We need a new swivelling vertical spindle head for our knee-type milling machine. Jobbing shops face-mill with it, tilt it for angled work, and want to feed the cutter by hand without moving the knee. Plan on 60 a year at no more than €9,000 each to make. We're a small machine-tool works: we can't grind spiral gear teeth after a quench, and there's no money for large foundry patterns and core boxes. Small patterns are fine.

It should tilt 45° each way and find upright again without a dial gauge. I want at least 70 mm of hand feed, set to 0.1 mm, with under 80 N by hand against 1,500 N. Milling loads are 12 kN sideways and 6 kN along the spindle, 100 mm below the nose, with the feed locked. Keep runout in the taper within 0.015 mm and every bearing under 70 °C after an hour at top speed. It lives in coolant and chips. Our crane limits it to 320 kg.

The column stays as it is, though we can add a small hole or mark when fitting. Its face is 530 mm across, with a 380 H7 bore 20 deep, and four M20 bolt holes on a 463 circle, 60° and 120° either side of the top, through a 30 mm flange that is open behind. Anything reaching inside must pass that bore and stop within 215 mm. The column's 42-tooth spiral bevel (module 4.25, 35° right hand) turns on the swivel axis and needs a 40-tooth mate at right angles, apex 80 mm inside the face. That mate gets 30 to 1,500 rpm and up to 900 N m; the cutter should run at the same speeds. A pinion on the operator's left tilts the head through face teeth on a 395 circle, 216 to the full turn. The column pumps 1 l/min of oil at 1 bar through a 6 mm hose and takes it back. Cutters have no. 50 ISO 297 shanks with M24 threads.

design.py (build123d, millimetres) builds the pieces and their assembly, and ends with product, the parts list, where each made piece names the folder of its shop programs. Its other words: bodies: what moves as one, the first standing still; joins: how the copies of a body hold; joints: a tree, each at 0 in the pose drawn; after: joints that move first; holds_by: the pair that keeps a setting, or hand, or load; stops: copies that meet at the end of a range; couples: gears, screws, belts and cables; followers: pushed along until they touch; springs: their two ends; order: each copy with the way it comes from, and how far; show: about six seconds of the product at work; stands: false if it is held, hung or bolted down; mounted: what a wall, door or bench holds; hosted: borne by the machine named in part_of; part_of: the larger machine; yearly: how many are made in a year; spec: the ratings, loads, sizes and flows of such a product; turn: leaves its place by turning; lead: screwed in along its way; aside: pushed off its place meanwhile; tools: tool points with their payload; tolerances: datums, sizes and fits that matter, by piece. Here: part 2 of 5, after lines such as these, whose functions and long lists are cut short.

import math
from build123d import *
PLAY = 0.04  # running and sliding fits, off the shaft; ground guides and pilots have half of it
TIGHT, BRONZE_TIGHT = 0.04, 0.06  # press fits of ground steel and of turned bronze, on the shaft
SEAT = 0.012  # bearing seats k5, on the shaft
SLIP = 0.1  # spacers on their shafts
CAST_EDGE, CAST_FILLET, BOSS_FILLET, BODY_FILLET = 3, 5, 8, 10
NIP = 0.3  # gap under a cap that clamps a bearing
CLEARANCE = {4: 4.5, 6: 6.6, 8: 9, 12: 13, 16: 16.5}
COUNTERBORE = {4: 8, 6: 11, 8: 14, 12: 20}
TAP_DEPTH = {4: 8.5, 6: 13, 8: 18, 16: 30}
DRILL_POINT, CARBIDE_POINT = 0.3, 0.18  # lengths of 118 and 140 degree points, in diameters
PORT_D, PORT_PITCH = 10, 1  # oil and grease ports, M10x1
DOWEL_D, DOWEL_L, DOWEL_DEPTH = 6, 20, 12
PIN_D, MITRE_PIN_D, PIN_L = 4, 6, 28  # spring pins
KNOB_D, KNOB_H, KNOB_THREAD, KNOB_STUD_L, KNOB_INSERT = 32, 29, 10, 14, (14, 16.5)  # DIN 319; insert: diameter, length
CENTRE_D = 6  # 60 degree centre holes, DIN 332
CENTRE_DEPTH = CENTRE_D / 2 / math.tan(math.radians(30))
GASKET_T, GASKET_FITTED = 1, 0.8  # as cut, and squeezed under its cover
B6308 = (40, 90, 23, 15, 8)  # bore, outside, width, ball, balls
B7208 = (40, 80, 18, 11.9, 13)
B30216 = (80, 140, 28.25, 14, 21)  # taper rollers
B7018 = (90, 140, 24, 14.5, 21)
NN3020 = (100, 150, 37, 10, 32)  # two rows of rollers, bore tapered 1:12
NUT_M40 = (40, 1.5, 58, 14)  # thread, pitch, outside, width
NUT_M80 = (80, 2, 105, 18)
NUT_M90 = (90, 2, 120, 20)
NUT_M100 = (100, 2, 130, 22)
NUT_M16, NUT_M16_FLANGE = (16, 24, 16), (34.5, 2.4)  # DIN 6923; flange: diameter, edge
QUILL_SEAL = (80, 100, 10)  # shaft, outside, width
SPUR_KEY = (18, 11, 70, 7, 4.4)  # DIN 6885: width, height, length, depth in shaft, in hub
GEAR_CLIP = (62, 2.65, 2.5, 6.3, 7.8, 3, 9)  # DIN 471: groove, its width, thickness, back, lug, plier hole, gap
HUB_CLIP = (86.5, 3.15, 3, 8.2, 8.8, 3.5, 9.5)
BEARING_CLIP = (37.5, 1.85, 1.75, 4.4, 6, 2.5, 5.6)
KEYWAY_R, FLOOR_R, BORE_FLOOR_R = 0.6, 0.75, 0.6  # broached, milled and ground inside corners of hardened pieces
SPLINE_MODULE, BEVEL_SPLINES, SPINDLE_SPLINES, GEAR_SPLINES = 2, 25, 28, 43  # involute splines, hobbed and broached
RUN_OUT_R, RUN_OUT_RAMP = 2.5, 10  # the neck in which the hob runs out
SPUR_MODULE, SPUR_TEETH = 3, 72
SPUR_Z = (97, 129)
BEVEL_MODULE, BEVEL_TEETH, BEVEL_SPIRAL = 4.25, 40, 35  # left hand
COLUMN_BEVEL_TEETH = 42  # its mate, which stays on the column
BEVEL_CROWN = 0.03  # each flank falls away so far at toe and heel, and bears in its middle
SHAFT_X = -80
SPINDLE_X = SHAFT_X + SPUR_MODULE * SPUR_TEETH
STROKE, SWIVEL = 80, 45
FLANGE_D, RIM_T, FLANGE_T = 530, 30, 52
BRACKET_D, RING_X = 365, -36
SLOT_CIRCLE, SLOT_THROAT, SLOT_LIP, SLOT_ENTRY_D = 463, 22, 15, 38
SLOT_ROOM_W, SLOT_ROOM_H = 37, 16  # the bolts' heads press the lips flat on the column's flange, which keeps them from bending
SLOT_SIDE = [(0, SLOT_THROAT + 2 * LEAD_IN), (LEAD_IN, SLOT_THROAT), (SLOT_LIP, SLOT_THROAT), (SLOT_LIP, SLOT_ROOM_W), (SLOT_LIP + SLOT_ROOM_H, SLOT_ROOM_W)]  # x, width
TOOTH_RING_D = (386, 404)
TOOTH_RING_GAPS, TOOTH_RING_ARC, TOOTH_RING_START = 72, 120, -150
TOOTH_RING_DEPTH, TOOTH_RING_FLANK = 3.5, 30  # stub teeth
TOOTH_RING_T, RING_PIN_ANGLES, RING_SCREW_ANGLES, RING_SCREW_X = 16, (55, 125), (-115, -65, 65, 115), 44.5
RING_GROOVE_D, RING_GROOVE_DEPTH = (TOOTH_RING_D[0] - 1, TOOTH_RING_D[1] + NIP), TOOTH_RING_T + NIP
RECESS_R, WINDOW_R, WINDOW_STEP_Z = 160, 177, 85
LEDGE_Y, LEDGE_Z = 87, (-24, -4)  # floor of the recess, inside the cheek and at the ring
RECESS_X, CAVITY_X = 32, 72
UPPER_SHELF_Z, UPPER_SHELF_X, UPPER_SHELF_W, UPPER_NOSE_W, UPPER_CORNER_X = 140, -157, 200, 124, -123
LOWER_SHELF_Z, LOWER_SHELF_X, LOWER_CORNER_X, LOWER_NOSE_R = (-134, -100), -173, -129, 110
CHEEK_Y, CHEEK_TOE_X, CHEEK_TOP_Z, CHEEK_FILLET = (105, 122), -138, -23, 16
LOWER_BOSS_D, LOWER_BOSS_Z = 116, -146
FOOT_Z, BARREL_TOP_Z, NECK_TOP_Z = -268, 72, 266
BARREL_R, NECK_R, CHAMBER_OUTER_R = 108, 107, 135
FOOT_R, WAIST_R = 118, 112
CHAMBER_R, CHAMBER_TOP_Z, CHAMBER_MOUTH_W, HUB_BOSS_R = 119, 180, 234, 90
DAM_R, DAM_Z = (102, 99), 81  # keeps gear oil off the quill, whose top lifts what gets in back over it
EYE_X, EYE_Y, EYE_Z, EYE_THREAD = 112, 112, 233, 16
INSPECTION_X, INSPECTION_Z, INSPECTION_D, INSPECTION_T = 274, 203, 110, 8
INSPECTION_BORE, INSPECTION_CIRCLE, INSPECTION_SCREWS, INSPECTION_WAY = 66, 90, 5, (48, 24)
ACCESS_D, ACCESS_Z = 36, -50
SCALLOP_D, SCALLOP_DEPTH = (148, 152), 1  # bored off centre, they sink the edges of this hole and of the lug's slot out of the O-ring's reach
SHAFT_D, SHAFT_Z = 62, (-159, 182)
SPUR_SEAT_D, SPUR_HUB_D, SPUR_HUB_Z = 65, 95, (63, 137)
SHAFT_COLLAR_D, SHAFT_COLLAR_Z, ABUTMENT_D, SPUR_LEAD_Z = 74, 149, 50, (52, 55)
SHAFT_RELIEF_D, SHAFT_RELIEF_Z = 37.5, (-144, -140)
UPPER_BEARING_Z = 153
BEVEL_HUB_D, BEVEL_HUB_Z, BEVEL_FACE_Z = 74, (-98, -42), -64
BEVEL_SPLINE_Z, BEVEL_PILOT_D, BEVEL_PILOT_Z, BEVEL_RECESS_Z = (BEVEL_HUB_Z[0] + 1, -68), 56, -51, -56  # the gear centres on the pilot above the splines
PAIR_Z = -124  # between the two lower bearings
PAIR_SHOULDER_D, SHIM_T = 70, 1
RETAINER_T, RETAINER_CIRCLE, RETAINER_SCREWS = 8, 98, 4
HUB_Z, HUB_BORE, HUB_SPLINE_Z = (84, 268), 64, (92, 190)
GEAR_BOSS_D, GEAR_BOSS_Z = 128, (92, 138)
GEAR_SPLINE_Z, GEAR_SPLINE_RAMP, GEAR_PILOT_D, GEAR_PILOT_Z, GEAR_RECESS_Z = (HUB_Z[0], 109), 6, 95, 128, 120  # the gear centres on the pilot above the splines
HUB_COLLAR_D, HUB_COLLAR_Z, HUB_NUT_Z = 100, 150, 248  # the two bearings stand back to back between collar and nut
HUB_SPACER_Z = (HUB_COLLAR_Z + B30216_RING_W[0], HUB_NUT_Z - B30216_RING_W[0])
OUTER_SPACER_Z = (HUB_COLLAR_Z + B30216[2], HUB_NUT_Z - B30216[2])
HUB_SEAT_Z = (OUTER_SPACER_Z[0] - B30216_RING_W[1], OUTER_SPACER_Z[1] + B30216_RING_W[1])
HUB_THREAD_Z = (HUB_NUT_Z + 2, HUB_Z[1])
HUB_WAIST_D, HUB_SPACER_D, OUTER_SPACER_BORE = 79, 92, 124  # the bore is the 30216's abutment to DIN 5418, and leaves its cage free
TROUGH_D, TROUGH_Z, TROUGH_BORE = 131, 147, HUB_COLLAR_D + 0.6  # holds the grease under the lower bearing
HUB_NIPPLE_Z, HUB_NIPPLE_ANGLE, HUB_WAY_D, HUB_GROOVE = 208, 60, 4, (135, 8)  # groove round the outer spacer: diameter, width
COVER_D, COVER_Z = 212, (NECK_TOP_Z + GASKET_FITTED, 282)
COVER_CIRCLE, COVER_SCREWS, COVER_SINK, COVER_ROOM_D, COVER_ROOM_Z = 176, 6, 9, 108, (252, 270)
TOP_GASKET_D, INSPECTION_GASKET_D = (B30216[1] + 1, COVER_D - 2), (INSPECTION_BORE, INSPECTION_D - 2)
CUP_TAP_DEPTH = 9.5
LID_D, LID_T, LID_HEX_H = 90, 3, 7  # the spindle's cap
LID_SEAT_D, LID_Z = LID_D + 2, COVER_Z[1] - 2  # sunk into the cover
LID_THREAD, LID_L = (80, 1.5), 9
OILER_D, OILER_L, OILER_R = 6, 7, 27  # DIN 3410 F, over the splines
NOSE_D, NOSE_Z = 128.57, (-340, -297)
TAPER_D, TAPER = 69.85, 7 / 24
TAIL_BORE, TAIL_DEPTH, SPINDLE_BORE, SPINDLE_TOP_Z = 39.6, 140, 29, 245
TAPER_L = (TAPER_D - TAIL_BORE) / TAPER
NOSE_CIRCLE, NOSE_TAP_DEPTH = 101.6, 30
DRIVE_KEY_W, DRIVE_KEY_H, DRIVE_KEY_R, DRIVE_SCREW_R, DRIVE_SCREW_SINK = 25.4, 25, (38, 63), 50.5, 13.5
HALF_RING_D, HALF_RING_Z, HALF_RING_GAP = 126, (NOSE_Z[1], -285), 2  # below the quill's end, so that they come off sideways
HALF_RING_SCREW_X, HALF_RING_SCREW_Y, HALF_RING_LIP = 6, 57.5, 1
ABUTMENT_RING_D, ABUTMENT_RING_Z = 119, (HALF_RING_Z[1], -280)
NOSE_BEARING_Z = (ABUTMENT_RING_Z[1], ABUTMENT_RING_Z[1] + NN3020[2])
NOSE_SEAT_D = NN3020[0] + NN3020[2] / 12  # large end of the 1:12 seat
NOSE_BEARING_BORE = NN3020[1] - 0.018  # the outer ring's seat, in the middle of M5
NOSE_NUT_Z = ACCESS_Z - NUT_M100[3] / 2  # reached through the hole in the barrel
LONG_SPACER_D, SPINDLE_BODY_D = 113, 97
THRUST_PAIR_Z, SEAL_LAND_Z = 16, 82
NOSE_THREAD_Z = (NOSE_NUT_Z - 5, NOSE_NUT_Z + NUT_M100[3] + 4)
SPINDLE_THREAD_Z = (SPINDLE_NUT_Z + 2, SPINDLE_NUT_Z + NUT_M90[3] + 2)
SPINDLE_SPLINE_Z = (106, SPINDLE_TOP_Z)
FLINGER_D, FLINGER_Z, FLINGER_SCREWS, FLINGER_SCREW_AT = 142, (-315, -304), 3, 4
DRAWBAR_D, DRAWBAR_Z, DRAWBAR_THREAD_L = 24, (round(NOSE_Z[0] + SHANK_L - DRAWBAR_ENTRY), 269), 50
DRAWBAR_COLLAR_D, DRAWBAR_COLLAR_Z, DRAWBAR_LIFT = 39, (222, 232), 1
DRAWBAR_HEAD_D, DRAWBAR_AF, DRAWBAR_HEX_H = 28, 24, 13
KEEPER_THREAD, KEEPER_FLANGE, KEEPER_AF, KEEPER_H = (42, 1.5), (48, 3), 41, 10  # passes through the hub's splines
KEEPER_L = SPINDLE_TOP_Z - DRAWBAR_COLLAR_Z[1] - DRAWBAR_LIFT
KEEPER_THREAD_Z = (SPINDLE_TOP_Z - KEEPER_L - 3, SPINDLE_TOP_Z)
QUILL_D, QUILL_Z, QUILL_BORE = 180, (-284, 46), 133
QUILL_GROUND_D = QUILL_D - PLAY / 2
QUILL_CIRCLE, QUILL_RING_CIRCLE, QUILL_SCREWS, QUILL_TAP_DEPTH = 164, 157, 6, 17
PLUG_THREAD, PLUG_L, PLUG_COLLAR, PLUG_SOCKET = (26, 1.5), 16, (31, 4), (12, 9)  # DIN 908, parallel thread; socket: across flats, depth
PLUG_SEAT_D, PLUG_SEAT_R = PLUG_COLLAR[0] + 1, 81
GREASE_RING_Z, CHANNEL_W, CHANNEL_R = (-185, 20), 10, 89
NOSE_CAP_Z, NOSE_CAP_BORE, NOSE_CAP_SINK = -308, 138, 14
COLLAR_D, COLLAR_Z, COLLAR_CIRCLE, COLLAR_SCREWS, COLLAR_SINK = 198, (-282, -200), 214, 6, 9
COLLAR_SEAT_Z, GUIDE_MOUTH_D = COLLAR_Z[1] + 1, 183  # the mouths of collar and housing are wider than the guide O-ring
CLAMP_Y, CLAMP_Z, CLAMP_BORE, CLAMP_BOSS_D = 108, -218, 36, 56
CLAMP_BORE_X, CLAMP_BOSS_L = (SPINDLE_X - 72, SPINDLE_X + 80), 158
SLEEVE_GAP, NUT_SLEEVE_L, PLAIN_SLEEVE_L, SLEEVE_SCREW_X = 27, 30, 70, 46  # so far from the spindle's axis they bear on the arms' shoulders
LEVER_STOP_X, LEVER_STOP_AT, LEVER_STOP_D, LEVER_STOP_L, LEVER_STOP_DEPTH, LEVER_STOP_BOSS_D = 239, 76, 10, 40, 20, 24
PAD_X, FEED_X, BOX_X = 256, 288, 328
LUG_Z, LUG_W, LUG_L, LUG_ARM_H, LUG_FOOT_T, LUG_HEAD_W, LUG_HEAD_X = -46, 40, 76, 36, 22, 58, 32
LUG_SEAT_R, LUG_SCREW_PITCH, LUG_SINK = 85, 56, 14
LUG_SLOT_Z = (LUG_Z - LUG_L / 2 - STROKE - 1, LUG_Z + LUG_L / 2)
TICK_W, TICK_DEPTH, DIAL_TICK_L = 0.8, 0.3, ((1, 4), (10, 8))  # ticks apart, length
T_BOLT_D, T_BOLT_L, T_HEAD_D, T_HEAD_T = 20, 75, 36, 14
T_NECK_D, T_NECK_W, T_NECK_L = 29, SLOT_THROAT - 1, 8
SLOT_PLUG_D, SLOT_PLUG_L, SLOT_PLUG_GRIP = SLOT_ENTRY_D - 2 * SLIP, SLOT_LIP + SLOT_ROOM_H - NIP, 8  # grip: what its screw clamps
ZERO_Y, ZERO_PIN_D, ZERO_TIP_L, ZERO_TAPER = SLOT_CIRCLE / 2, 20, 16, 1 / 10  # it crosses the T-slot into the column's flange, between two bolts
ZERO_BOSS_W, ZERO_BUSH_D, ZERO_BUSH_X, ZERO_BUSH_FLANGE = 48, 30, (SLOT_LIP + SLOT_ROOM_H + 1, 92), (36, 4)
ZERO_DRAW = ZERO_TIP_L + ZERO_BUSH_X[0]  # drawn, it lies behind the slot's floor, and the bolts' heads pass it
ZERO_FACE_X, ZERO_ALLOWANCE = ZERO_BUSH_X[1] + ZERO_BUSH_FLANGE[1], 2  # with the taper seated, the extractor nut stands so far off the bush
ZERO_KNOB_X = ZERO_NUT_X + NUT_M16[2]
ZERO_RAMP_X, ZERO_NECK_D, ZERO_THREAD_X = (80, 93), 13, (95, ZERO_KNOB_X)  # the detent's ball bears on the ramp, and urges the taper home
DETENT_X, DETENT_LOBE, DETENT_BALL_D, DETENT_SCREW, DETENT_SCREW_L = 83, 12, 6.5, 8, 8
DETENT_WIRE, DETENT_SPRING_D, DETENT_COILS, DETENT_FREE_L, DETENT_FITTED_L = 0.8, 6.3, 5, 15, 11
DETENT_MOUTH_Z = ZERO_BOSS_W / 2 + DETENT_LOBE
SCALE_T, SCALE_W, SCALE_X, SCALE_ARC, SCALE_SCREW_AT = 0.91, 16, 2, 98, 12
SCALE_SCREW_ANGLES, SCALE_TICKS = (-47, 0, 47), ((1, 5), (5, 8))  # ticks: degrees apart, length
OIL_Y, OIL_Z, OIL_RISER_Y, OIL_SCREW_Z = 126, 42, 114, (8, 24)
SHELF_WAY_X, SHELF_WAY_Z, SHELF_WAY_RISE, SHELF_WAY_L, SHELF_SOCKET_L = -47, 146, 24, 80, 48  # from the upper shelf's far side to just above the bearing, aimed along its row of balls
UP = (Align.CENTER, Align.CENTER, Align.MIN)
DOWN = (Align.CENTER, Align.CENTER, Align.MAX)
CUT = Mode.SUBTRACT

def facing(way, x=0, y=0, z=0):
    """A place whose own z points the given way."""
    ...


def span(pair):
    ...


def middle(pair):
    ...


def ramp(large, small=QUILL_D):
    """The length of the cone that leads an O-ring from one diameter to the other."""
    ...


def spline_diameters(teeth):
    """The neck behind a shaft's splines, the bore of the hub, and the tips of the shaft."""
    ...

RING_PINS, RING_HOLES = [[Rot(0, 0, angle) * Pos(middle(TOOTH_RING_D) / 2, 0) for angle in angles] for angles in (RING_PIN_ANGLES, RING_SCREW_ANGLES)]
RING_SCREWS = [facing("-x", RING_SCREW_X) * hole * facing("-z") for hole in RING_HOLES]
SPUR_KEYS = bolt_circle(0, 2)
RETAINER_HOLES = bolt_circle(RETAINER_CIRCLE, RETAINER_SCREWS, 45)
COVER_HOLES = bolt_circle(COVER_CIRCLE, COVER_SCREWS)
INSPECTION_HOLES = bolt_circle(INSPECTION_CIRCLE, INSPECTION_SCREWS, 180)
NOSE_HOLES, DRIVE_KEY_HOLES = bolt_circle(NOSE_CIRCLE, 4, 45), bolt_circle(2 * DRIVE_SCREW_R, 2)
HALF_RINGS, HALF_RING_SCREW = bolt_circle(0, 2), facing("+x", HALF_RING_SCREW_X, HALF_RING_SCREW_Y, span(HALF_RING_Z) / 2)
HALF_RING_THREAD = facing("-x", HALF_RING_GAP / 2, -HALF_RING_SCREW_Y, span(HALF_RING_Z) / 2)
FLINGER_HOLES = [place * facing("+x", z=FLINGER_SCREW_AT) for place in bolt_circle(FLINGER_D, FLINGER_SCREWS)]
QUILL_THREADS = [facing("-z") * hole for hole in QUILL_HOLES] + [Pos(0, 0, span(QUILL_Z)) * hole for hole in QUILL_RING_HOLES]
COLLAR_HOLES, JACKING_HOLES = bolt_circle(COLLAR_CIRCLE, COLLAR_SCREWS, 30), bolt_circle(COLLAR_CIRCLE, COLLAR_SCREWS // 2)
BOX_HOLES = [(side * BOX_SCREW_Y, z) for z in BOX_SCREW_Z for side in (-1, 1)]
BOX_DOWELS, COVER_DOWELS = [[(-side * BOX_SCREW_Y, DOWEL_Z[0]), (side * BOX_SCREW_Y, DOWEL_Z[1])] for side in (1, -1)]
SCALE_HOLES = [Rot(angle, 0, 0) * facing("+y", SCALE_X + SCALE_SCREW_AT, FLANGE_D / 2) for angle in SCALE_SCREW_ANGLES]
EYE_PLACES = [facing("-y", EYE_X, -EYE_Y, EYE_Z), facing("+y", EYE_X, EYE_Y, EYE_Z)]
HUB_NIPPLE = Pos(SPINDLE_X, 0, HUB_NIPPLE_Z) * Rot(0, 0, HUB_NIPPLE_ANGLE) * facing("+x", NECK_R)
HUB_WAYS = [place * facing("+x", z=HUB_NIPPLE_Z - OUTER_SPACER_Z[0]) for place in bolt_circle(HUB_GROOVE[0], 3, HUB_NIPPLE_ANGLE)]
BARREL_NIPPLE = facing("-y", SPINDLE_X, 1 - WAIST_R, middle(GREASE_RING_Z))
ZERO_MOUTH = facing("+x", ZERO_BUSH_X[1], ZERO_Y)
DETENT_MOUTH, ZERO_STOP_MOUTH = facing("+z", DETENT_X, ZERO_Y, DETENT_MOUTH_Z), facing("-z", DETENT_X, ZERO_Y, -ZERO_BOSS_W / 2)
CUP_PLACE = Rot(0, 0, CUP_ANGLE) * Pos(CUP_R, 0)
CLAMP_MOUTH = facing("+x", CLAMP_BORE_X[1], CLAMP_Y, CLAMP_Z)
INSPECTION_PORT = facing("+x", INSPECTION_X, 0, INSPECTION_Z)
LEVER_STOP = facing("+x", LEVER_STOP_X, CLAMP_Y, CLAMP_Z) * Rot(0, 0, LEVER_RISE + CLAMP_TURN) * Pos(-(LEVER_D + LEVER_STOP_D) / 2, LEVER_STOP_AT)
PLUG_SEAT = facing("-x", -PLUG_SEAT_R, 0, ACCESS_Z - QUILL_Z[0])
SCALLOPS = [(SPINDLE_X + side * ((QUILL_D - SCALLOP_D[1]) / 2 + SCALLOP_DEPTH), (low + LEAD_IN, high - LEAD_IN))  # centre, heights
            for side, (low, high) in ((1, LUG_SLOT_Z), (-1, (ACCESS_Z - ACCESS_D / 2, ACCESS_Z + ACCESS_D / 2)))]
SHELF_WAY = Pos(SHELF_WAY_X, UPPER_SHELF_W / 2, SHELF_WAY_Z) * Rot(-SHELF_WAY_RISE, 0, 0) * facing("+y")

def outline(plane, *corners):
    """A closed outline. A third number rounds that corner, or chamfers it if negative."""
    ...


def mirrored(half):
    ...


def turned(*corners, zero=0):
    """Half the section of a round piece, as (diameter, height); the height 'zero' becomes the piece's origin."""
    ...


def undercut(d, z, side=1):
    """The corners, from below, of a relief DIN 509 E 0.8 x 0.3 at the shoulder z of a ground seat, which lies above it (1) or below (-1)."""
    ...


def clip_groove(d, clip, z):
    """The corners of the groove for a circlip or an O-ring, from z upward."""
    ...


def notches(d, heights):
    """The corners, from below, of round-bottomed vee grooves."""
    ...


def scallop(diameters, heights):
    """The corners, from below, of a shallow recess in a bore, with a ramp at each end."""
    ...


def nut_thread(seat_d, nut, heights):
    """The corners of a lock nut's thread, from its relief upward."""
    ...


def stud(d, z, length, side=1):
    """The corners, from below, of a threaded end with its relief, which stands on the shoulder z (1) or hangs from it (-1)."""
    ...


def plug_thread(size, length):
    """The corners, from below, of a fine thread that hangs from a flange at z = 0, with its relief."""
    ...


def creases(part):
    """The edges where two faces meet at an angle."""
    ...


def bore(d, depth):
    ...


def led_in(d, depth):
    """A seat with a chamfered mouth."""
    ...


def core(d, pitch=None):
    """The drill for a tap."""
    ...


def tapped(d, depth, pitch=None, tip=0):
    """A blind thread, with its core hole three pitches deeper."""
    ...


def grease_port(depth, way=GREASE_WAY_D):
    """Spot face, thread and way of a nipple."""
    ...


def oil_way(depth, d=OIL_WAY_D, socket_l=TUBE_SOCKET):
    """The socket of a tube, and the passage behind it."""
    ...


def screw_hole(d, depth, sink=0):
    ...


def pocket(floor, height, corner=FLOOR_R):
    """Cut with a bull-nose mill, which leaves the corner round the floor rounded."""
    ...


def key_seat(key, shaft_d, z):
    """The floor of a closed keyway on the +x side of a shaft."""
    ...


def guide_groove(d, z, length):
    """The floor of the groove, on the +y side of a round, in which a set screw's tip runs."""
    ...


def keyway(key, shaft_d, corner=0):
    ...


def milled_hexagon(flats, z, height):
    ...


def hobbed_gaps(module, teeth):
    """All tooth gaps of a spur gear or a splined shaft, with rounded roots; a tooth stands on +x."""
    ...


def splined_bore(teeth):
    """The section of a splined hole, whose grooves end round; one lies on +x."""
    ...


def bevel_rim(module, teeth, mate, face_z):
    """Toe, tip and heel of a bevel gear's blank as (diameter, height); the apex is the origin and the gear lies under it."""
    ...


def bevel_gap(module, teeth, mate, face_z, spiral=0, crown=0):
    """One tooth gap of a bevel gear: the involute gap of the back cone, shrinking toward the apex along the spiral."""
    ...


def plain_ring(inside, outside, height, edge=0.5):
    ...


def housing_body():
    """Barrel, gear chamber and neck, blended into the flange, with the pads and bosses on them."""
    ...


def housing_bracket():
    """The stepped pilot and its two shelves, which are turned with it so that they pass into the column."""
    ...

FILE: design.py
def gear_room():
    """The core of the oil side: a trough for the bevel gear, and over it the recess where the spur gears pass. Its back wall is the barrel."""
    mouth_x = RING_X - 2 * CAST_FILLET
    with BuildPart() as trough:
        extrude(outline(Plane.YZ.offset(CAVITY_X), (CHEEK_Y[0], UPPER_SHELF_Z), (CHEEK_Y[0], LOWER_SHELF_Z[1], CHEEK_FILLET),
                        (-CHEEK_Y[0], LOWER_SHELF_Z[1], CHEEK_FILLET), (-CHEEK_Y[0], UPPER_SHELF_Z)), CAVITY_X - LOWER_SHELF_X, dir=(-1, 0, 0))
        with Locations((SPINDLE_X, 0)):
            Cylinder(BARREL_R, BRACKET_D, mode=CUT)
        fillet([edge for edge in creases(trough.part) if edge.center().X > 0 and edge.center().Z < BARREL_TOP_Z], CAST_FILLET)
        split(bisect_by=Plane.XY.offset(BARREL_TOP_Z), keep=Keep.BOTTOM)
    with BuildPart() as room:
        with BuildSketch(Plane.YZ.offset(mouth_x)) as window:
            Circle(RECESS_R)
            with Locations((0, WINDOW_STEP_Z)):
                Rectangle(FLANGE_D, FLANGE_D, align=(Align.CENTER, Align.MIN))
            Circle(WINDOW_R, mode=Mode.INTERSECT)
            half = [(LEDGE_Y, LEDGE_Z[0]), (WINDOW_R, LEDGE_Z[1]), (WINDOW_R, UPPER_SHELF_Z)]
            Polygon(*half, *[(-y, z) for y, z in reversed(half)], align=None, mode=Mode.INTERSECT)
            fillet(window.vertices(), CAST_FILLET)
        extrude(amount=RECESS_X - mouth_x)
        fillet(room.edges().group_by(Axis.X)[-1], CAST_EDGE)
        with Locations((SPINDLE_X, 0, BARREL_TOP_Z)):
            bore(2 * BARREL_R, BARREL_TOP_Z - LOWER_SHELF_Z[1])
        add(trough.part)
    return room.part


def housing_casting():
    """Flange, bracket and body with their cored rooms, before any hole is bored."""
    body, bracket, room = housing_body(), housing_bracket(), gear_room()
    with BuildPart() as casting:
        add([body, bracket])
        add(room, mode=CUT)

        # gear chamber, its window to the bracket and its passage to the inspection port
        with Locations((RECESS_X - CAST_EDGE, 0, BARREL_TOP_Z)):
            Box(SPINDLE_X - RECESS_X, CHAMBER_MOUTH_W, UPPER_SHELF_Z - BARREL_TOP_Z, align=(Align.MIN, Align.CENTER, Align.MIN), mode=CUT)
        revolve(outline(Plane.XZ.shift_origin((SPINDLE_X, 0, 0)), (0, BARREL_TOP_Z), (CHAMBER_R, BARREL_TOP_Z, BOSS_FILLET), (CHAMBER_R, CHAMBER_TOP_Z, 14),
                        (HUB_BOSS_R, CHAMBER_TOP_Z, 12), (HUB_BOSS_R, UPPER_SHELF_Z), (0, UPPER_SHELF_Z)), Axis((SPINDLE_X, 0, 0), (0, 0, 1)), mode=CUT)
        with Locations((SPINDLE_X, 0, BARREL_TOP_Z)):  # oil dam
            Cone(*DAM_R, DAM_Z - BARREL_TOP_Z, align=UP)
        with Locations(INSPECTION_PORT):
            bore(INSPECTION_BORE, INSPECTION_X - SPINDLE_X - HUB_BOSS_R + 2)
        with BuildSketch(Plane.XY.offset(INSPECTION_Z)):
            with Locations((SPINDLE_X + middle((HUB_BOSS_R, CHAMBER_R)), 0)):
                SlotOverall(*INSPECTION_WAY, rotation=90)
        extrude(amount=UPPER_SHELF_Z - INSPECTION_Z, mode=CUT)
    return casting.part


def make_housing():
    slot_r = SLOT_CIRCLE / 2
    with BuildPart() as housing:
        add(housing_casting())

        # circular T-slot with its entry hole, and the groove of the tooth ring
        revolve(outline(Plane.XY, *[(x, slot_r + width / 2) for x, width in mirrored(SLOT_SIDE)]), Axis.X, mode=CUT)
        with Locations(facing("-x", z=slot_r)):
            bore(SLOT_ENTRY_D, SLOT_LIP + SLOT_ROOM_H)
        with Locations(facing("-x", SLOT_LIP + SLOT_ROOM_H, 0, slot_r)):  # for the plug's screw
            tapped(8, TAP_DEPTH[8])
        with BuildSketch(Plane.YZ):
            Circle(RING_GROOVE_D[1] / 2)
            Circle(RING_GROOVE_D[0] / 2, mode=CUT)
        extrude(amount=RING_GROOVE_DEPTH, mode=CUT)
        with Locations(*[facing("-x") * pin for pin in RING_PINS]):
            bore(PIN_D, PIN_L + 2)
        with Locations(*RING_SCREWS):
            Cylinder(COUNTERBORE[4] / 2, FLANGE_T - RING_SCREW_X, align=UP, mode=CUT)
            screw_hole(4, RING_SCREW_X)

        # seats of the intermediate shaft
        with Locations((SHAFT_X, 0, BRACKET_D / 2)):
            bore(B6308[1], BRACKET_D / 2 - UPPER_SHELF_Z)  # the outer ring floats
        with Locations(SHELF_WAY):
            oil_way(SHELF_WAY_L, socket_l=SHELF_SOCKET_L)
        with Locations(facing("-z", SHAFT_X, 0, LOWER_BOSS_Z)):
            Cylinder(LOWER_BOSS_D / 2 + 2, BRACKET_D / 2 + LOWER_BOSS_Z, align=UP, mode=CUT)
            led_in(B7208[1], PAIR_Z + B7208[2] - LOWER_BOSS_Z)
            bore(PAIR_SHOULDER_D, LOWER_SHELF_Z[1] - LOWER_BOSS_Z)
            with Locations(*RETAINER_HOLES):
                tapped(8, TAP_DEPTH[8])

        # quill bore, collar seat and hub bearing seat, in line
        with Locations(facing("-z", SPINDLE_X, 0, FOOT_Z)):
            bore(QUILL_D, DAM_Z - FOOT_Z)
            led_in(COLLAR_D, COLLAR_SEAT_Z - FOOT_Z)
            with Locations(*COLLAR_HOLES):
                tapped(8, TAP_DEPTH[8])
        with Locations((SPINDLE_X, 0, COLLAR_SEAT_Z)):
            Cone(GUIDE_MOUTH_D / 2, QUILL_D / 2, ramp(GUIDE_MOUTH_D), align=UP, mode=CUT)
        for x, heights in SCALLOPS:
            revolve(Pos(x, 0) * turned(*scallop(SCALLOP_D, heights)), Axis((x, 0, 0), (0, 0, 1)), mode=CUT)
        with Locations((SPINDLE_X, 0, NECK_TOP_Z)):
            led_in(B30216[1], NECK_TOP_Z - HUB_SEAT_Z[0])
            bore(TROUGH_D, NECK_TOP_Z - TROUGH_Z)
            bore(TROUGH_BORE, NECK_TOP_Z - UPPER_SHELF_Z)
            with Locations(*COVER_HOLES):
                tapped(8, TAP_DEPTH[8])
        with Locations(facing("-x", SPINDLE_X - BARREL_R, 0, ACCESS_Z)):
            bore(ACCESS_D, BARREL_R / 2)
        with Locations(BARREL_NIPPLE, HUB_NIPPLE):
            grease_port(WAIST_R / 2)  # for the quill and the hub's bearings
        with Locations(*EYE_PLACES):
            tapped(EYE_THREAD, TAP_DEPTH[EYE_THREAD])
        with Locations(*[INSPECTION_PORT * hole for hole in INSPECTION_HOLES]):
            tapped(6, TAP_DEPTH[6])

        # slot of the quill lug, and holes of the feed box
        with BuildSketch(Plane.YZ.offset(PAD_X)):
            with Locations((0, middle(LUG_SLOT_Z))):
                SlotOverall(span(LUG_SLOT_Z), LUG_W, rotation=90)
        extrude(amount=SPINDLE_X - PAD_X, mode=CUT)
        with Locations(*[facing("+x", PAD_X, y, z) for y, z in BOX_HOLES]):
            tapped(8, TAP_DEPTH[8])
        with Locations(*[facing("+x", PAD_X, y, z) for y, z in BOX_DOWELS]):
            bore(DOWEL_D, DOWEL_DEPTH)

        # quill clamp, zero pin, angle scale and oil distributor
        with Locations(CLAMP_MOUTH):
            led_in(CLAMP_BORE, span(CLAMP_BORE_X))
        with Locations(LEVER_STOP):
            bore(LEVER_STOP_D, LEVER_STOP_DEPTH + 2)
        with Locations(*[facing("+y", SPINDLE_X + side * SLEEVE_SCREW_X, CLAMP_Y + CLAMP_BOSS_D / 2, CLAMP_Z) for side in (-1, 1)]):
            bore(6, CLAMP_BOSS_D / 2)
        with Locations(ZERO_MOUTH):
            bore(ZERO_BUSH_D, span(ZERO_BUSH_X) + 2)
        with Locations(DETENT_MOUTH):
            bore(DETENT_SCREW, DETENT_LOBE + 2)
            bore(core(DETENT_SCREW), DETENT_MOUTH_Z)
        with Locations(ZERO_STOP_MOUTH):
            bore(6, ZERO_BOSS_W / 2)
        with Locations(*SCALE_HOLES):
            tapped(4, TAP_DEPTH[4])
        with Locations(*[facing("-x", RECESS_X, OIL_Y, z) for z in OIL_SCREW_Z]):
            tapped(6, TAP_DEPTH[6])
    return housing.part


# ---- Swivel fittings

def make_tooth_ring():
    """Face teeth for the column's swivel pinion, over a third of the ring; their tips lie on z = 0. Screws from behind hold it, and two pins take the torque."""
    mouth = TOOTH_RING_DEPTH * math.tan(math.radians(TOOTH_RING_FLANK))
    with BuildPart() as gap:
        extrude(outline(Plane.YZ, (-mouth, 0), (0, -TOOTH_RING_DEPTH), (mouth, 0)), span(TOOTH_RING_D), both=True)
    with BuildPart() as ring:
        inside, outside = TOOTH_RING_D
        revolve(turned((inside, 0), (outside, 0), (outside, -TOOTH_RING_T, -1), (inside, -TOOTH_RING_T, -1)))
        with PolarLocations(middle(TOOTH_RING_D) / 2, TOOTH_RING_GAPS, TOOTH_RING_START, TOOTH_RING_ARC):
            add(gap.part, mode=CUT)
        with Locations(*RING_PINS):
            Hole(PIN_D / 2)
        with Locations(*[hole * facing("-z", z=-TOOTH_RING_T) for hole in RING_HOLES]):
            tapped(4, TAP_DEPTH[4])
    return ring.part


def make_t_bolt():
    """The flats of its neck run in the slot's throat"""
    with BuildPart() as bolt:
        Cylinder(T_NECK_D / 2, T_NECK_L, align=UP)
        Box(T_NECK_W, T_HEAD_D, T_NECK_L, align=UP, mode=Mode.INTERSECT)
        revolve(turned((0, -T_HEAD_T), (T_HEAD_D, -T_HEAD_T, -1), (T_HEAD_D, 0), (T_BOLT_D, 0), (T_BOLT_D, T_BOLT_L, -2), (0, T_BOLT_L)))
    return bolt.part


def make_slot_plug():
    """Closes the T-slot's entry hole, and stops the swivel where it meets a bolt's head. The origin lies on the outer face"""
    with BuildPart() as plug:
        revolve(turned((0, -SLOT_PLUG_L), (SLOT_PLUG_D, -SLOT_PLUG_L, -0.5), (SLOT_PLUG_D, 0, -0.5), (0, 0)))
        screw_hole(8, SLOT_PLUG_L, SLOT_PLUG_L - SLOT_PLUG_GRIP)
    return plug.part


def zero_pin_groove():
    """Its end meets a set screw when the pin is drawn."""
    return guide_groove(ZERO_PIN_D, DETENT_X + (ZERO_ALLOWANCE - ZERO_DRAW) / 2 + 1, ZERO_DRAW + ZERO_ALLOWANCE + 8)


def make_zero_pin():
    """Its 1:10 tip finds the upright position in the column's flange. Run down on the bush, the nut under the knob jacks it loose.
    The origin lies in the mounting face"""
    d, thread_d = ZERO_PIN_D - PLAY / 2, NUT_M16[0]
    tip = d - (ZERO_TIP_L - 1) * ZERO_TAPER
    with BuildPart() as pin:
        revolve(turned((0, -ZERO_TIP_L), (tip - 2, -ZERO_TIP_L), (tip, 1 - ZERO_TIP_L), (d, 0), *notches(d, [DETENT_X - ZERO_DRAW]), (d, ZERO_RAMP_X[0]),
                       (ZERO_NECK_D, ZERO_RAMP_X[1], 1), (thread_d, ZERO_THREAD_X[0]), (thread_d, ZERO_KNOB_X, -1), *stud(KNOB_THREAD, ZERO_KNOB_X, KNOB_STUD_L)))
        pocket(zero_pin_groove(), ZERO_PIN_D)
    return pin.part


def make_zero_pin_bush():
    """The detent's ball and the stop screw pass through its cross hole. The origin lies in the mounting face"""
    (end, seat), d, flange_d = ZERO_BUSH_X, ZERO_BUSH_D + TIGHT, ZERO_BUSH_FLANGE[0]
    with BuildPart() as bush:
        revolve(turned((ZERO_PIN_D, end, -0.5), (d, end, -1), *undercut(d, seat, -1), (flange_d, seat), (flange_d, ZERO_FACE_X, -0.5), (ZERO_PIN_D, ZERO_FACE_X, -0.8)))
        with Locations(facing("+x", z=DETENT_X)):
            Hole(core(DETENT_SCREW) / 2)
    return bush.part


def make_detent_spring():
    """Presses a ball on the ramp of the seated zero pin, or into the notch of the drawn one"""
    return plain_ring(DETENT_SPRING_D - 2 * DETENT_WIRE, DETENT_SPRING_D, DETENT_FITTED_L, 0)


def make_angle_scale():
    """A strip on the flange's rim, with a tick for each degree"""
    r = FLANGE_D / 2
    with BuildPart() as strip:
        revolve(outline(Plane.XZ.rotated((0, 0, -SCALE_ARC / 2)), (r, 0), (r + SCALE_T, 0), (r + SCALE_T, SCALE_W), (r, SCALE_W)), revolution_arc=SCALE_ARC)
        for step, length in SCALE_TICKS:
            with PolarLocations(r + SCALE_T, 2 * SWIVEL // step + 1, -SWIVEL, 2 * SWIVEL, endpoint=True):
                Box(2 * TICK_DEPTH, TICK_W / 2, length, align=UP, mode=CUT)
        with Locations(*[Rot(0, 0, angle) * facing("+x", r + SCALE_T, 0, SCALE_SCREW_AT) for angle in SCALE_SCREW_ANGLES]):
            screw_hole(4, 2 * SCALE_T)
    return strip.part


# ---- Intermediate shaft

def intermediate_shaft_blank():
    (bottom, top), nut_d, journal, pilot_d = SHAFT_Z, NUT_M40[0], B6308[0] + SEAT, BEVEL_PILOT_D - PLAY / 2
    groove_z, (neck_d, _, spline_d) = SPUR_HUB_Z[0] - GEAR_CLIP[1], spline_diameters(BEVEL_SPLINES)
    with BuildPart() as blank:
        revolve(turned((0, bottom + CENTRE_DEPTH), (CENTRE_D, bottom), (nut_d, bottom, -1.5),
                       (nut_d, SHAFT_RELIEF_Z[0]), (SHAFT_RELIEF_D, SHAFT_RELIEF_Z[0]), (SHAFT_RELIEF_D, SHAFT_RELIEF_Z[1]),  # thread and its relief
                       (journal, SHAFT_RELIEF_Z[1]), *undercut(journal, BEVEL_SPLINE_Z[0], -1),  # seat of the lower pair
                       (spline_d, BEVEL_SPLINE_Z[0], -1), (spline_d, BEVEL_SPLINE_Z[1] - RUN_OUT_RAMP), (neck_d, BEVEL_SPLINE_Z[1]), (neck_d, BEVEL_PILOT_Z, RUN_OUT_R),
                       (pilot_d, BEVEL_PILOT_Z, -0.5), *undercut(pilot_d, BEVEL_HUB_Z[1], -1), (SHAFT_D, BEVEL_HUB_Z[1]),  # pilot of the bevel gear
                       (SHAFT_D, SPUR_LEAD_Z[0]), (SPUR_SEAT_D, SPUR_LEAD_Z[1]), *clip_groove(SPUR_SEAT_D, GEAR_CLIP, groove_z), *undercut(SPUR_SEAT_D, SPUR_HUB_Z[1], -1),
                       (SHAFT_COLLAR_D, SPUR_HUB_Z[1]), (SHAFT_COLLAR_D, SHAFT_COLLAR_Z, -1), (ABUTMENT_D, SHAFT_COLLAR_Z), (ABUTMENT_D, UPPER_BEARING_Z),
                       *undercut(journal, UPPER_BEARING_Z), *clip_groove(journal, BEARING_CLIP, UPPER_BEARING_Z + B6308[2]),  # seat of the upper bearing
                       (journal, top, -1), (CENTRE_D, top), (0, top - CENTRE_DEPTH)))
    return blank.part


def make_intermediate_shaft():
    """The origin lies at the height of the swivel axis."""
    with BuildPart() as shaft:
        add(intermediate_shaft_blank())
        for side in SPUR_KEYS:
            extrude(side * key_seat(SPUR_KEY, SPUR_SEAT_D, middle(SPUR_HUB_Z)), SPUR_KEY[1], mode=CUT)
        extrude(Plane.XY.offset(BEVEL_SPLINE_Z[0]) * hobbed_gaps(SPLINE_MODULE, BEVEL_SPLINES), span(BEVEL_SPLINE_Z), dir=(0, 0, 1), mode=CUT)
    return shaft.part


def spur_gear(hub_d, hub_z, seat, broached):
    """'seat': the corners of the bore, from above. The origin lies on the hub's lower face."""
    tip_d = SPUR_MODULE * (SPUR_TEETH + 2)
    with BuildPart() as gear:
        revolve(turned((hub_d, hub_z[0], -1), (hub_d, SPUR_Z[0], 3), (tip_d, SPUR_Z[0], -1.5),
                       (tip_d, SPUR_Z[1], -1.5), (hub_d, SPUR_Z[1], 3), (hub_d, hub_z[1], -1), *seat, zero=hub_z[0]))
        for gaps in (*broached, hobbed_gaps(SPUR_MODULE, SPUR_TEETH)):
            extrude(gaps, span(hub_z), dir=(0, 0, 1), mode=CUT)
    return gear.part


def spur_keyways():
    return [side * keyway(SPUR_KEY, SPUR_SEAT_D, KEYWAY_R) for side in SPUR_KEYS]


def make_spur_gear():
    return spur_gear(SPUR_HUB_D, SPUR_HUB_Z, [(SPUR_SEAT_D, z, -1) for z in reversed(SPUR_HUB_Z)], spur_keyways())


def bevel_blank():
    toe, tip, heel = bevel_rim(BEVEL_MODULE, BEVEL_TEETH, COLUMN_BEVEL_TEETH, BEVEL_FACE_Z)
    (back, top), minor = BEVEL_HUB_Z, spline_diameters(BEVEL_SPLINES)[1]
    with BuildPart() as blank:
        revolve(turned((BEVEL_PILOT_D, top, -0.5), (BEVEL_HUB_D, top, -2), (BEVEL_HUB_D, BEVEL_FACE_Z, 2), toe, tip, heel,
                       (BEVEL_HUB_D, heel[1], 2), (BEVEL_HUB_D, back), (minor, back, -1), (minor, BEVEL_RECESS_Z), (BEVEL_PILOT_D, BEVEL_PILOT_Z - 1)))
    return blank.part


def make_spiral_bevel_gear():
    """The origin is the apex, on the swivel axis."""
    blank, gap = bevel_blank(), bevel_gap(BEVEL_MODULE, BEVEL_TEETH, COLUMN_BEVEL_TEETH, BEVEL_FACE_Z, BEVEL_SPIRAL, BEVEL_CROWN)
    with BuildPart() as gear:
        add(blank)
        extrude(splined_bore(BEVEL_SPLINES), -BEVEL_HUB_Z[0], dir=(0, 0, -1), mode=CUT)
        with PolarLocations(0, BEVEL_TEETH):
            add(gap, mode=CUT)
    return gear.part


def make_bevel_spacer():
    return plain_ring(B7208[0] + SLIP, ABUTMENT_D + 12, BEVEL_HUB_Z[0] - PAIR_Z - B7208[2] - SHIM_T)


def make_bearing_retainer():
    """Clamps the outer rings of the lower pair. The origin lies on the outer face"""
    face, spigot = LOWER_BOSS_Z - RETAINER_T, B7208[1] - SLIP
    with BuildPart() as retainer:
        revolve(turned((PAIR_SHOULDER_D, face, -1), (LOWER_BOSS_D, face, -1), (LOWER_BOSS_D, LOWER_BOSS_Z - NIP), (spigot, LOWER_BOSS_Z - NIP),
                       (spigot, PAIR_Z - B7208[2], -0.5), (PAIR_SHOULDER_D, PAIR_Z - B7208[2]), zero=face))
        with Locations(*[facing("-z") * hole for hole in RETAINER_HOLES]):
            screw_hole(8, RETAINER_T)
    return retainer.part


# ---- Gear hub and covers

def make_spindle_gear():
    (bottom, top), minor = GEAR_BOSS_Z, spline_diameters(GEAR_SPLINES)[1]
    seat = [(GEAR_PILOT_D, top, -1), (GEAR_PILOT_D, GEAR_PILOT_Z - 1), (minor, GEAR_RECESS_Z), (minor, bottom, -0.5)]
    return spur_gear(GEAR_BOSS_D, GEAR_BOSS_Z, seat, [splined_bore(GEAR_SPLINES)])


def gear_hub_blank():
    (bottom, top), seat_d, pilot_d, (low, high) = HUB_Z, B30216[0] + SEAT, GEAR_PILOT_D - PLAY / 2, HUB_SPACER_Z
    minor, (neck_d, _, spline_d) = spline_diameters(SPINDLE_SPLINES)[1], spline_diameters(GEAR_SPLINES)
    with BuildPart() as blank:
        revolve(turned((HUB_BORE, bottom, -1), (spline_d, bottom, -1), *clip_groove(spline_d, HUB_CLIP, GEAR_BOSS_Z[0] - HUB_CLIP[1]),
                       (spline_d, GEAR_SPLINE_Z[1] - GEAR_SPLINE_RAMP), (neck_d, GEAR_SPLINE_Z[1]), (neck_d, GEAR_PILOT_Z, RUN_OUT_R),
                       (pilot_d, GEAR_PILOT_Z, -0.5), *undercut(pilot_d, GEAR_BOSS_Z[1], -1), (HUB_COLLAR_D, GEAR_BOSS_Z[1]), (HUB_COLLAR_D, HUB_COLLAR_Z, -0.5),
                       *undercut(seat_d, HUB_COLLAR_Z), (seat_d, low + 4), (HUB_WAIST_D, low + 6), (HUB_WAIST_D, high - 6), (seat_d, high - 4),  # bearing seats
                       *nut_thread(seat_d, NUT_M80, HUB_THREAD_Z), (HUB_BORE, top, -1),
                       (HUB_BORE, HUB_SPLINE_Z[1], 0.8), (minor, HUB_SPLINE_Z[1]), (minor, HUB_SPLINE_Z[0], -2), (HUB_BORE, HUB_SPLINE_Z[0], 0.8), zero=bottom))
    return blank.part


def make_gear_hub():
    """Runs in bearings of its own; the spindle gear sits on its outer splines, and the spindle slides in its inner ones"""
    with BuildPart() as hub:
        add(gear_hub_blank())
        extrude(splined_bore(SPINDLE_SPLINES), span(HUB_Z), dir=(0, 0, 1), mode=CUT)
        extrude(hobbed_gaps(SPLINE_MODULE, GEAR_SPLINES), span(GEAR_SPLINE_Z), dir=(0, 0, 1), mode=CUT)
    return hub.part


def make_hub_spacer():
    """Ground to give the bearings 0.02 of preload"""
    return plain_ring(B30216[0] + SLIP, HUB_SPACER_D, span(HUB_SPACER_Z))


def make_outer_spacer():
    """Its groove and holes lead the grease in between the hub's bearings"""
    (bottom, top), d = OUTER_SPACER_Z, B30216[1] - SLIP
    with BuildPart() as spacer:
        revolve(turned((OUTER_SPACER_BORE, bottom, -0.5), (d, bottom, -0.5), *clip_groove(d, HUB_GROOVE, HUB_NIPPLE_Z - HUB_GROOVE[1] / 2),
                       (d, top, -0.5), (OUTER_SPACER_BORE, top, -0.5), zero=bottom))
        with Locations(*HUB_WAYS):
            bore(HUB_WAY_D, (d - OUTER_SPACER_BORE) / 2)
    return spacer.part


def make_top_cover():
    """Its spigot limits the lift of the hub's bearings, and leads the cup's grease down onto the upper one. The origin lies on the top face."""
    (under, top), (step, ceiling) = COVER_Z, COVER_ROOM_Z
    spigot, end = B30216[1] - PLAY, HUB_SEAT_Z[1] + NIP
    with BuildPart() as cover:
        revolve(turned((LID_THREAD[0], LID_Z), (LID_SEAT_D, LID_Z), (LID_SEAT_D, top), (COVER_D, top, 6), (COVER_D, under, -1), (spigot, under), (spigot, end, -1),
                       (TROUGH_D, end), (TROUGH_D, step), (COVER_ROOM_D, step), (COVER_ROOM_D, ceiling, -3), (LID_THREAD[0], ceiling), zero=top))
        with Locations(*COVER_HOLES):
            screw_hole(8, span(COVER_Z), COVER_SINK)
        with Locations(CUP_PLACE):
            tapped(PORT_D, CUP_TAP_DEPTH, PORT_PITCH)
            bore(HUB_WAY_D, top - step)
    return cover.part


def spindle_cap_blank():
    top = LID_T + LID_HEX_H
    with BuildPart() as blank:
        revolve(turned((0, -LID_L), *plug_thread(LID_THREAD, LID_L), (LID_D, 0), (LID_D, LID_T, -1), (DRAWBAR_HEAD_D, LID_T), (DRAWBAR_HEAD_D, top, -1.5), (0, top)))
    return blank.part


def make_spindle_cap():
    """Guards the drawbar and keeps dirt out of the splines; it takes the drawbar's socket."""
    with BuildPart() as cap:
        add(spindle_cap_blank())
        milled_hexagon(DRAWBAR_AF, LID_T, LID_HEX_H)
        with Locations((OILER_R, 0)):
            Hole(OILER_D / 2)
    return cap.part


def gasket(inside, outside, holes, screw):
    with BuildPart() as sheet:
        with BuildSketch():
            Circle(outside / 2)
            Circle(inside / 2, mode=CUT)
            with Locations(*holes):
                Circle(CLEARANCE[screw] / 2, mode=CUT)
        extrude(amount=GASKET_T)
    return sheet.part

def make_top_gasket():
    return gasket(*TOP_GASKET_D, COVER_HOLES, 8)


def make_inspection_gasket():
    return gasket(*INSPECTION_GASKET_D, INSPECTION_HOLES, 6)


def make_inspection_cover():
    with BuildPart() as cover:
        revolve(turned((0, 0), (INSPECTION_D, 0, 3), (INSPECTION_D, -INSPECTION_T, -0.5), (0, -INSPECTION_T)))
        with Locations(*INSPECTION_HOLES):
            screw_hole(6, INSPECTION_T)
    return cover.part


# ---- Spindle and quill

def spindle_blank():
    face, back = NOSE_Z
    big, small, (neck_d, _, spline_d) = NN3020[0], B7018[0] + SEAT, spline_diameters(SPINDLE_SPLINES)
    shoulder_z, land, room = THRUST_PAIR_Z - B7018[2], QUILL_SEAL[0], core(*KEEPER_THREAD)
    with BuildPart() as blank:
        revolve(turned((TAPER_D, face), (NOSE_D, face, -1), (NOSE_D, back, -1), *undercut(NOSE_SEAT_D, back), (NOSE_SEAT_D, NOSE_BEARING_Z[0]), (big, NOSE_BEARING_Z[1]),
                       *nut_thread(big, NUT_M100, NOSE_THREAD_Z), (SPINDLE_BODY_D, NOSE_THREAD_Z[1]), (SPINDLE_BODY_D, shoulder_z), *undercut(small, shoulder_z),
                       *nut_thread(small, NUT_M90, SPINDLE_THREAD_Z), *undercut(land, SPINDLE_THREAD_Z[1]), (land, SEAL_LAND_Z - 3), (land - 3, SEAL_LAND_Z),
                       (neck_d, SEAL_LAND_Z, RUN_OUT_R), (neck_d, SPINDLE_SPLINE_Z[0]), (spline_d, SPINDLE_SPLINE_Z[0] + RUN_OUT_RAMP), (spline_d, SPINDLE_TOP_Z, -2),
                       *[(KEEPER_THREAD[0], z) for z in reversed(KEEPER_THREAD_Z)], (room, KEEPER_THREAD_Z[0]), (room, DRAWBAR_COLLAR_Z[0], 0.8), (SPINDLE_BORE, DRAWBAR_COLLAR_Z[0]),
                       (SPINDLE_BORE, face + TAIL_DEPTH), (TAIL_BORE, face + TAIL_DEPTH, BORE_FLOOR_R), (TAIL_BORE, face + TAPER_L), zero=face))
    return blank.part


def drive_slot():
    """The floor of the slot across the nose."""
    with BuildSketch(Plane.XY.offset(DRIVE_KEY_H / 2)) as floor:
        SlotCenterToCenter(NOSE_D, DRIVE_KEY_W)
    return floor.sketch


def make_spindle():
    """The origin is the middle of the nose face."""
    face = NOSE_Z[0]
    with BuildPart() as spindle:
        add(spindle_blank())
        extrude(Plane.XY.offset(SPINDLE_SPLINE_Z[0] - face) * hobbed_gaps(SPLINE_MODULE, SPINDLE_SPLINES), span(SPINDLE_SPLINE_Z), dir=(0, 0, 1), mode=CUT)
        pocket(drive_slot(), -DRIVE_KEY_H)
        with Locations(facing("-z")):
            with Locations(*DRIVE_KEY_HOLES):
                tapped(12, NOSE_TAP_DEPTH, tip=CARBIDE_POINT)
            with Locations(*NOSE_HOLES):  # for face mills that bolt to the nose
                tapped(16, NOSE_TAP_DEPTH, tip=CARBIDE_POINT)
    return spindle.part


def make_drive_key():
    """The origin lies on the screw's axis, on the outer face."""
    with BuildPart() as key:
        with Locations((middle(DRIVE_KEY_R) - DRIVE_SCREW_R, 0)):
            Box(span(DRIVE_KEY_R), DRIVE_KEY_W - PLAY / 2, DRIVE_KEY_H, align=DOWN)
        chamfer(key.edges().filter_by(Plane.XY), 1)
        screw_hole(12, DRIVE_KEY_H, DRIVE_SCREW_SINK)
        fillet(key.edges().filter_by(GeomType.CIRCLE).group_by(SortBy.RADIUS)[-1].sort_by(Axis.Z)[0], FLOOR_R)
    return key.part


def make_adjusting_half_ring():
    """Two are screwed together round the spindle; they are ground thinner to drive the nose bearing up its taper."""
    with BuildPart() as ring:
        Cylinder(HALF_RING_D / 2, span(HALF_RING_Z), align=UP)
        Hole(NOSE_SEAT_D / 2)
        split(bisect_by=Plane.YZ.offset(HALF_RING_GAP / 2))
        with Locations((HALF_RING_SCREW_X + HALF_RING_LIP, HALF_RING_SCREW_Y + HALF_RING_LIP)):  # a step, through which the counterbore breaks out squarely
            Box(HALF_RING_D, HALF_RING_D, span(HALF_RING_Z), align=Align.MIN, mode=CUT)
        fillet(ring.edges(Select.LAST).filter_by(Axis.Z).sort_by_distance(HALF_RING_SCREW.position)[0], HALF_RING_LIP)
        with Locations(HALF_RING_SCREW):
            Cylinder(COUNTERBORE[4] / 2, HALF_RING_D / 2, align=UP, mode=CUT)
            screw_hole(4, HALF_RING_SCREW_X)
        with Locations(HALF_RING_THREAD):
            tapped(4, TAP_DEPTH[4])
    return ring.part


def make_abutment_ring():
    """Bears all round on the nose bearing's inner ring, across the gaps of the half rings."""
    return plain_ring(NOSE_SEAT_D + SLIP, ABUTMENT_RING_D, span(ABUTMENT_RING_Z))


def make_long_spacer():
    return plain_ring(NN3020[0] + SLIP, LONG_SPACER_D, NOSE_NUT_Z - NOSE_BEARING_Z[1])


def make_nose_flinger():
    """Turns in the nose cap without touching it, and throws coolant and chips away from the gap."""
    with BuildPart() as flinger:
        add(plain_ring(NOSE_D + PLAY, FLINGER_D, span(FLINGER_Z)))
        with Locations(*FLINGER_HOLES):
            bore(4, FLINGER_D - NOSE_D)
    return flinger.part


def drawbar_blank():
    (tip, top), (seat, back) = DRAWBAR_Z, DRAWBAR_COLLAR_Z
    with BuildPart() as blank:
        revolve(turned((0, tip + CENTRE_DEPTH), (CENTRE_D, tip), (DRAWBAR_D, tip, -2), (DRAWBAR_D, seat, 2), (DRAWBAR_COLLAR_D, seat, -0.5), (DRAWBAR_COLLAR_D, back, -0.5),
                       (DRAWBAR_HEAD_D, back), (DRAWBAR_HEAD_D, top, -1.5), (0, top), zero=tip))
    return blank.part


def make_drawbar():
    """Its collar draws against the spindle; undone, it meets the keeper and pushes the tool out of the taper."""
    with BuildPart() as bar:
        add(drawbar_blank())
        milled_hexagon(DRAWBAR_AF, span(DRAWBAR_Z) - DRAWBAR_HEX_H, DRAWBAR_HEX_H)
    return bar.part


def drawbar_keeper_blank():
    hole, flange_d = DRAWBAR_HEAD_D + 2 * SLIP, KEEPER_FLANGE[0]
    with BuildPart() as blank:
        revolve(turned((hole, -KEEPER_L, -0.5), *plug_thread(KEEPER_THREAD, KEEPER_L), (flange_d, 0), (flange_d, KEEPER_H, -2), (hole, KEEPER_H, -0.5)))
    return blank.part


def make_drawbar_keeper():
    """Screwed into the spindle's end, it centres the drawbar and holds it captive."""
    with BuildPart() as keeper:
        add(drawbar_keeper_blank())
        milled_hexagon(KEEPER_AF, KEEPER_FLANGE[1], KEEPER_H)
    return keeper.part


def lug_seat(more=0):
    with BuildSketch(Plane.YZ.offset(LUG_SEAT_R)) as floor:
        with Locations((0, LUG_Z - QUILL_Z[0])):
            SlotOverall(LUG_L + 2 * more, LUG_W + 2 * more, rotation=90)
    return floor.sketch


def grease_channel():
    """The floor of the groove that leads from the barrel's nipple to both ring grooves."""
    with BuildSketch(Plane.XZ.offset(CHANNEL_R)) as floor:
        with Locations((0, middle(GREASE_RING_Z) - QUILL_Z[0])):
            SlotCenterToCenter(span(GREASE_RING_Z), CHANNEL_W, rotation=90)
    return floor.sketch


def make_quill():
    """Hardened below the lug, where it runs in the collar and stands out."""
    bottom, top = QUILL_Z
    d, shoulder_z = QUILL_GROUND_D, THRUST_PAIR_Z - B7018[2]
    with BuildPart() as quill:
        revolve(turned((NOSE_BEARING_BORE, bottom, -1), (d, bottom, -1), *notches(d, GREASE_RING_Z), (d, top, -2),
                       (B7018[1], top, -1), (B7018[1], shoulder_z), (QUILL_BORE, shoulder_z),
                       (QUILL_BORE, NOSE_BEARING_Z[1] + 3), (NOSE_CAP_BORE, NOSE_BEARING_Z[1]), (NOSE_BEARING_BORE, NOSE_BEARING_Z[1], BORE_FLOOR_R), zero=bottom))
        with Locations(*QUILL_THREADS):
            tapped(6, QUILL_TAP_DEPTH)
        extrude(lug_seat(), QUILL_D / 2 - LUG_SEAT_R, mode=CUT)
        pocket(grease_channel(), CHANNEL_W)
        with Locations(*[facing("+x", LUG_SEAT_R, 0, LUG_Z + side * LUG_SCREW_PITCH / 2 - bottom) for side in (-1, 1)]):
            bore(8, LUG_SEAT_R)
        with Locations(PLUG_SEAT):
            Cylinder(PLUG_SEAT_D / 2, QUILL_D / 2 - PLUG_SEAT_R, align=UP, mode=CUT)
            bore(PLUG_THREAD[0], PLUG_SEAT_R)
    return quill.part
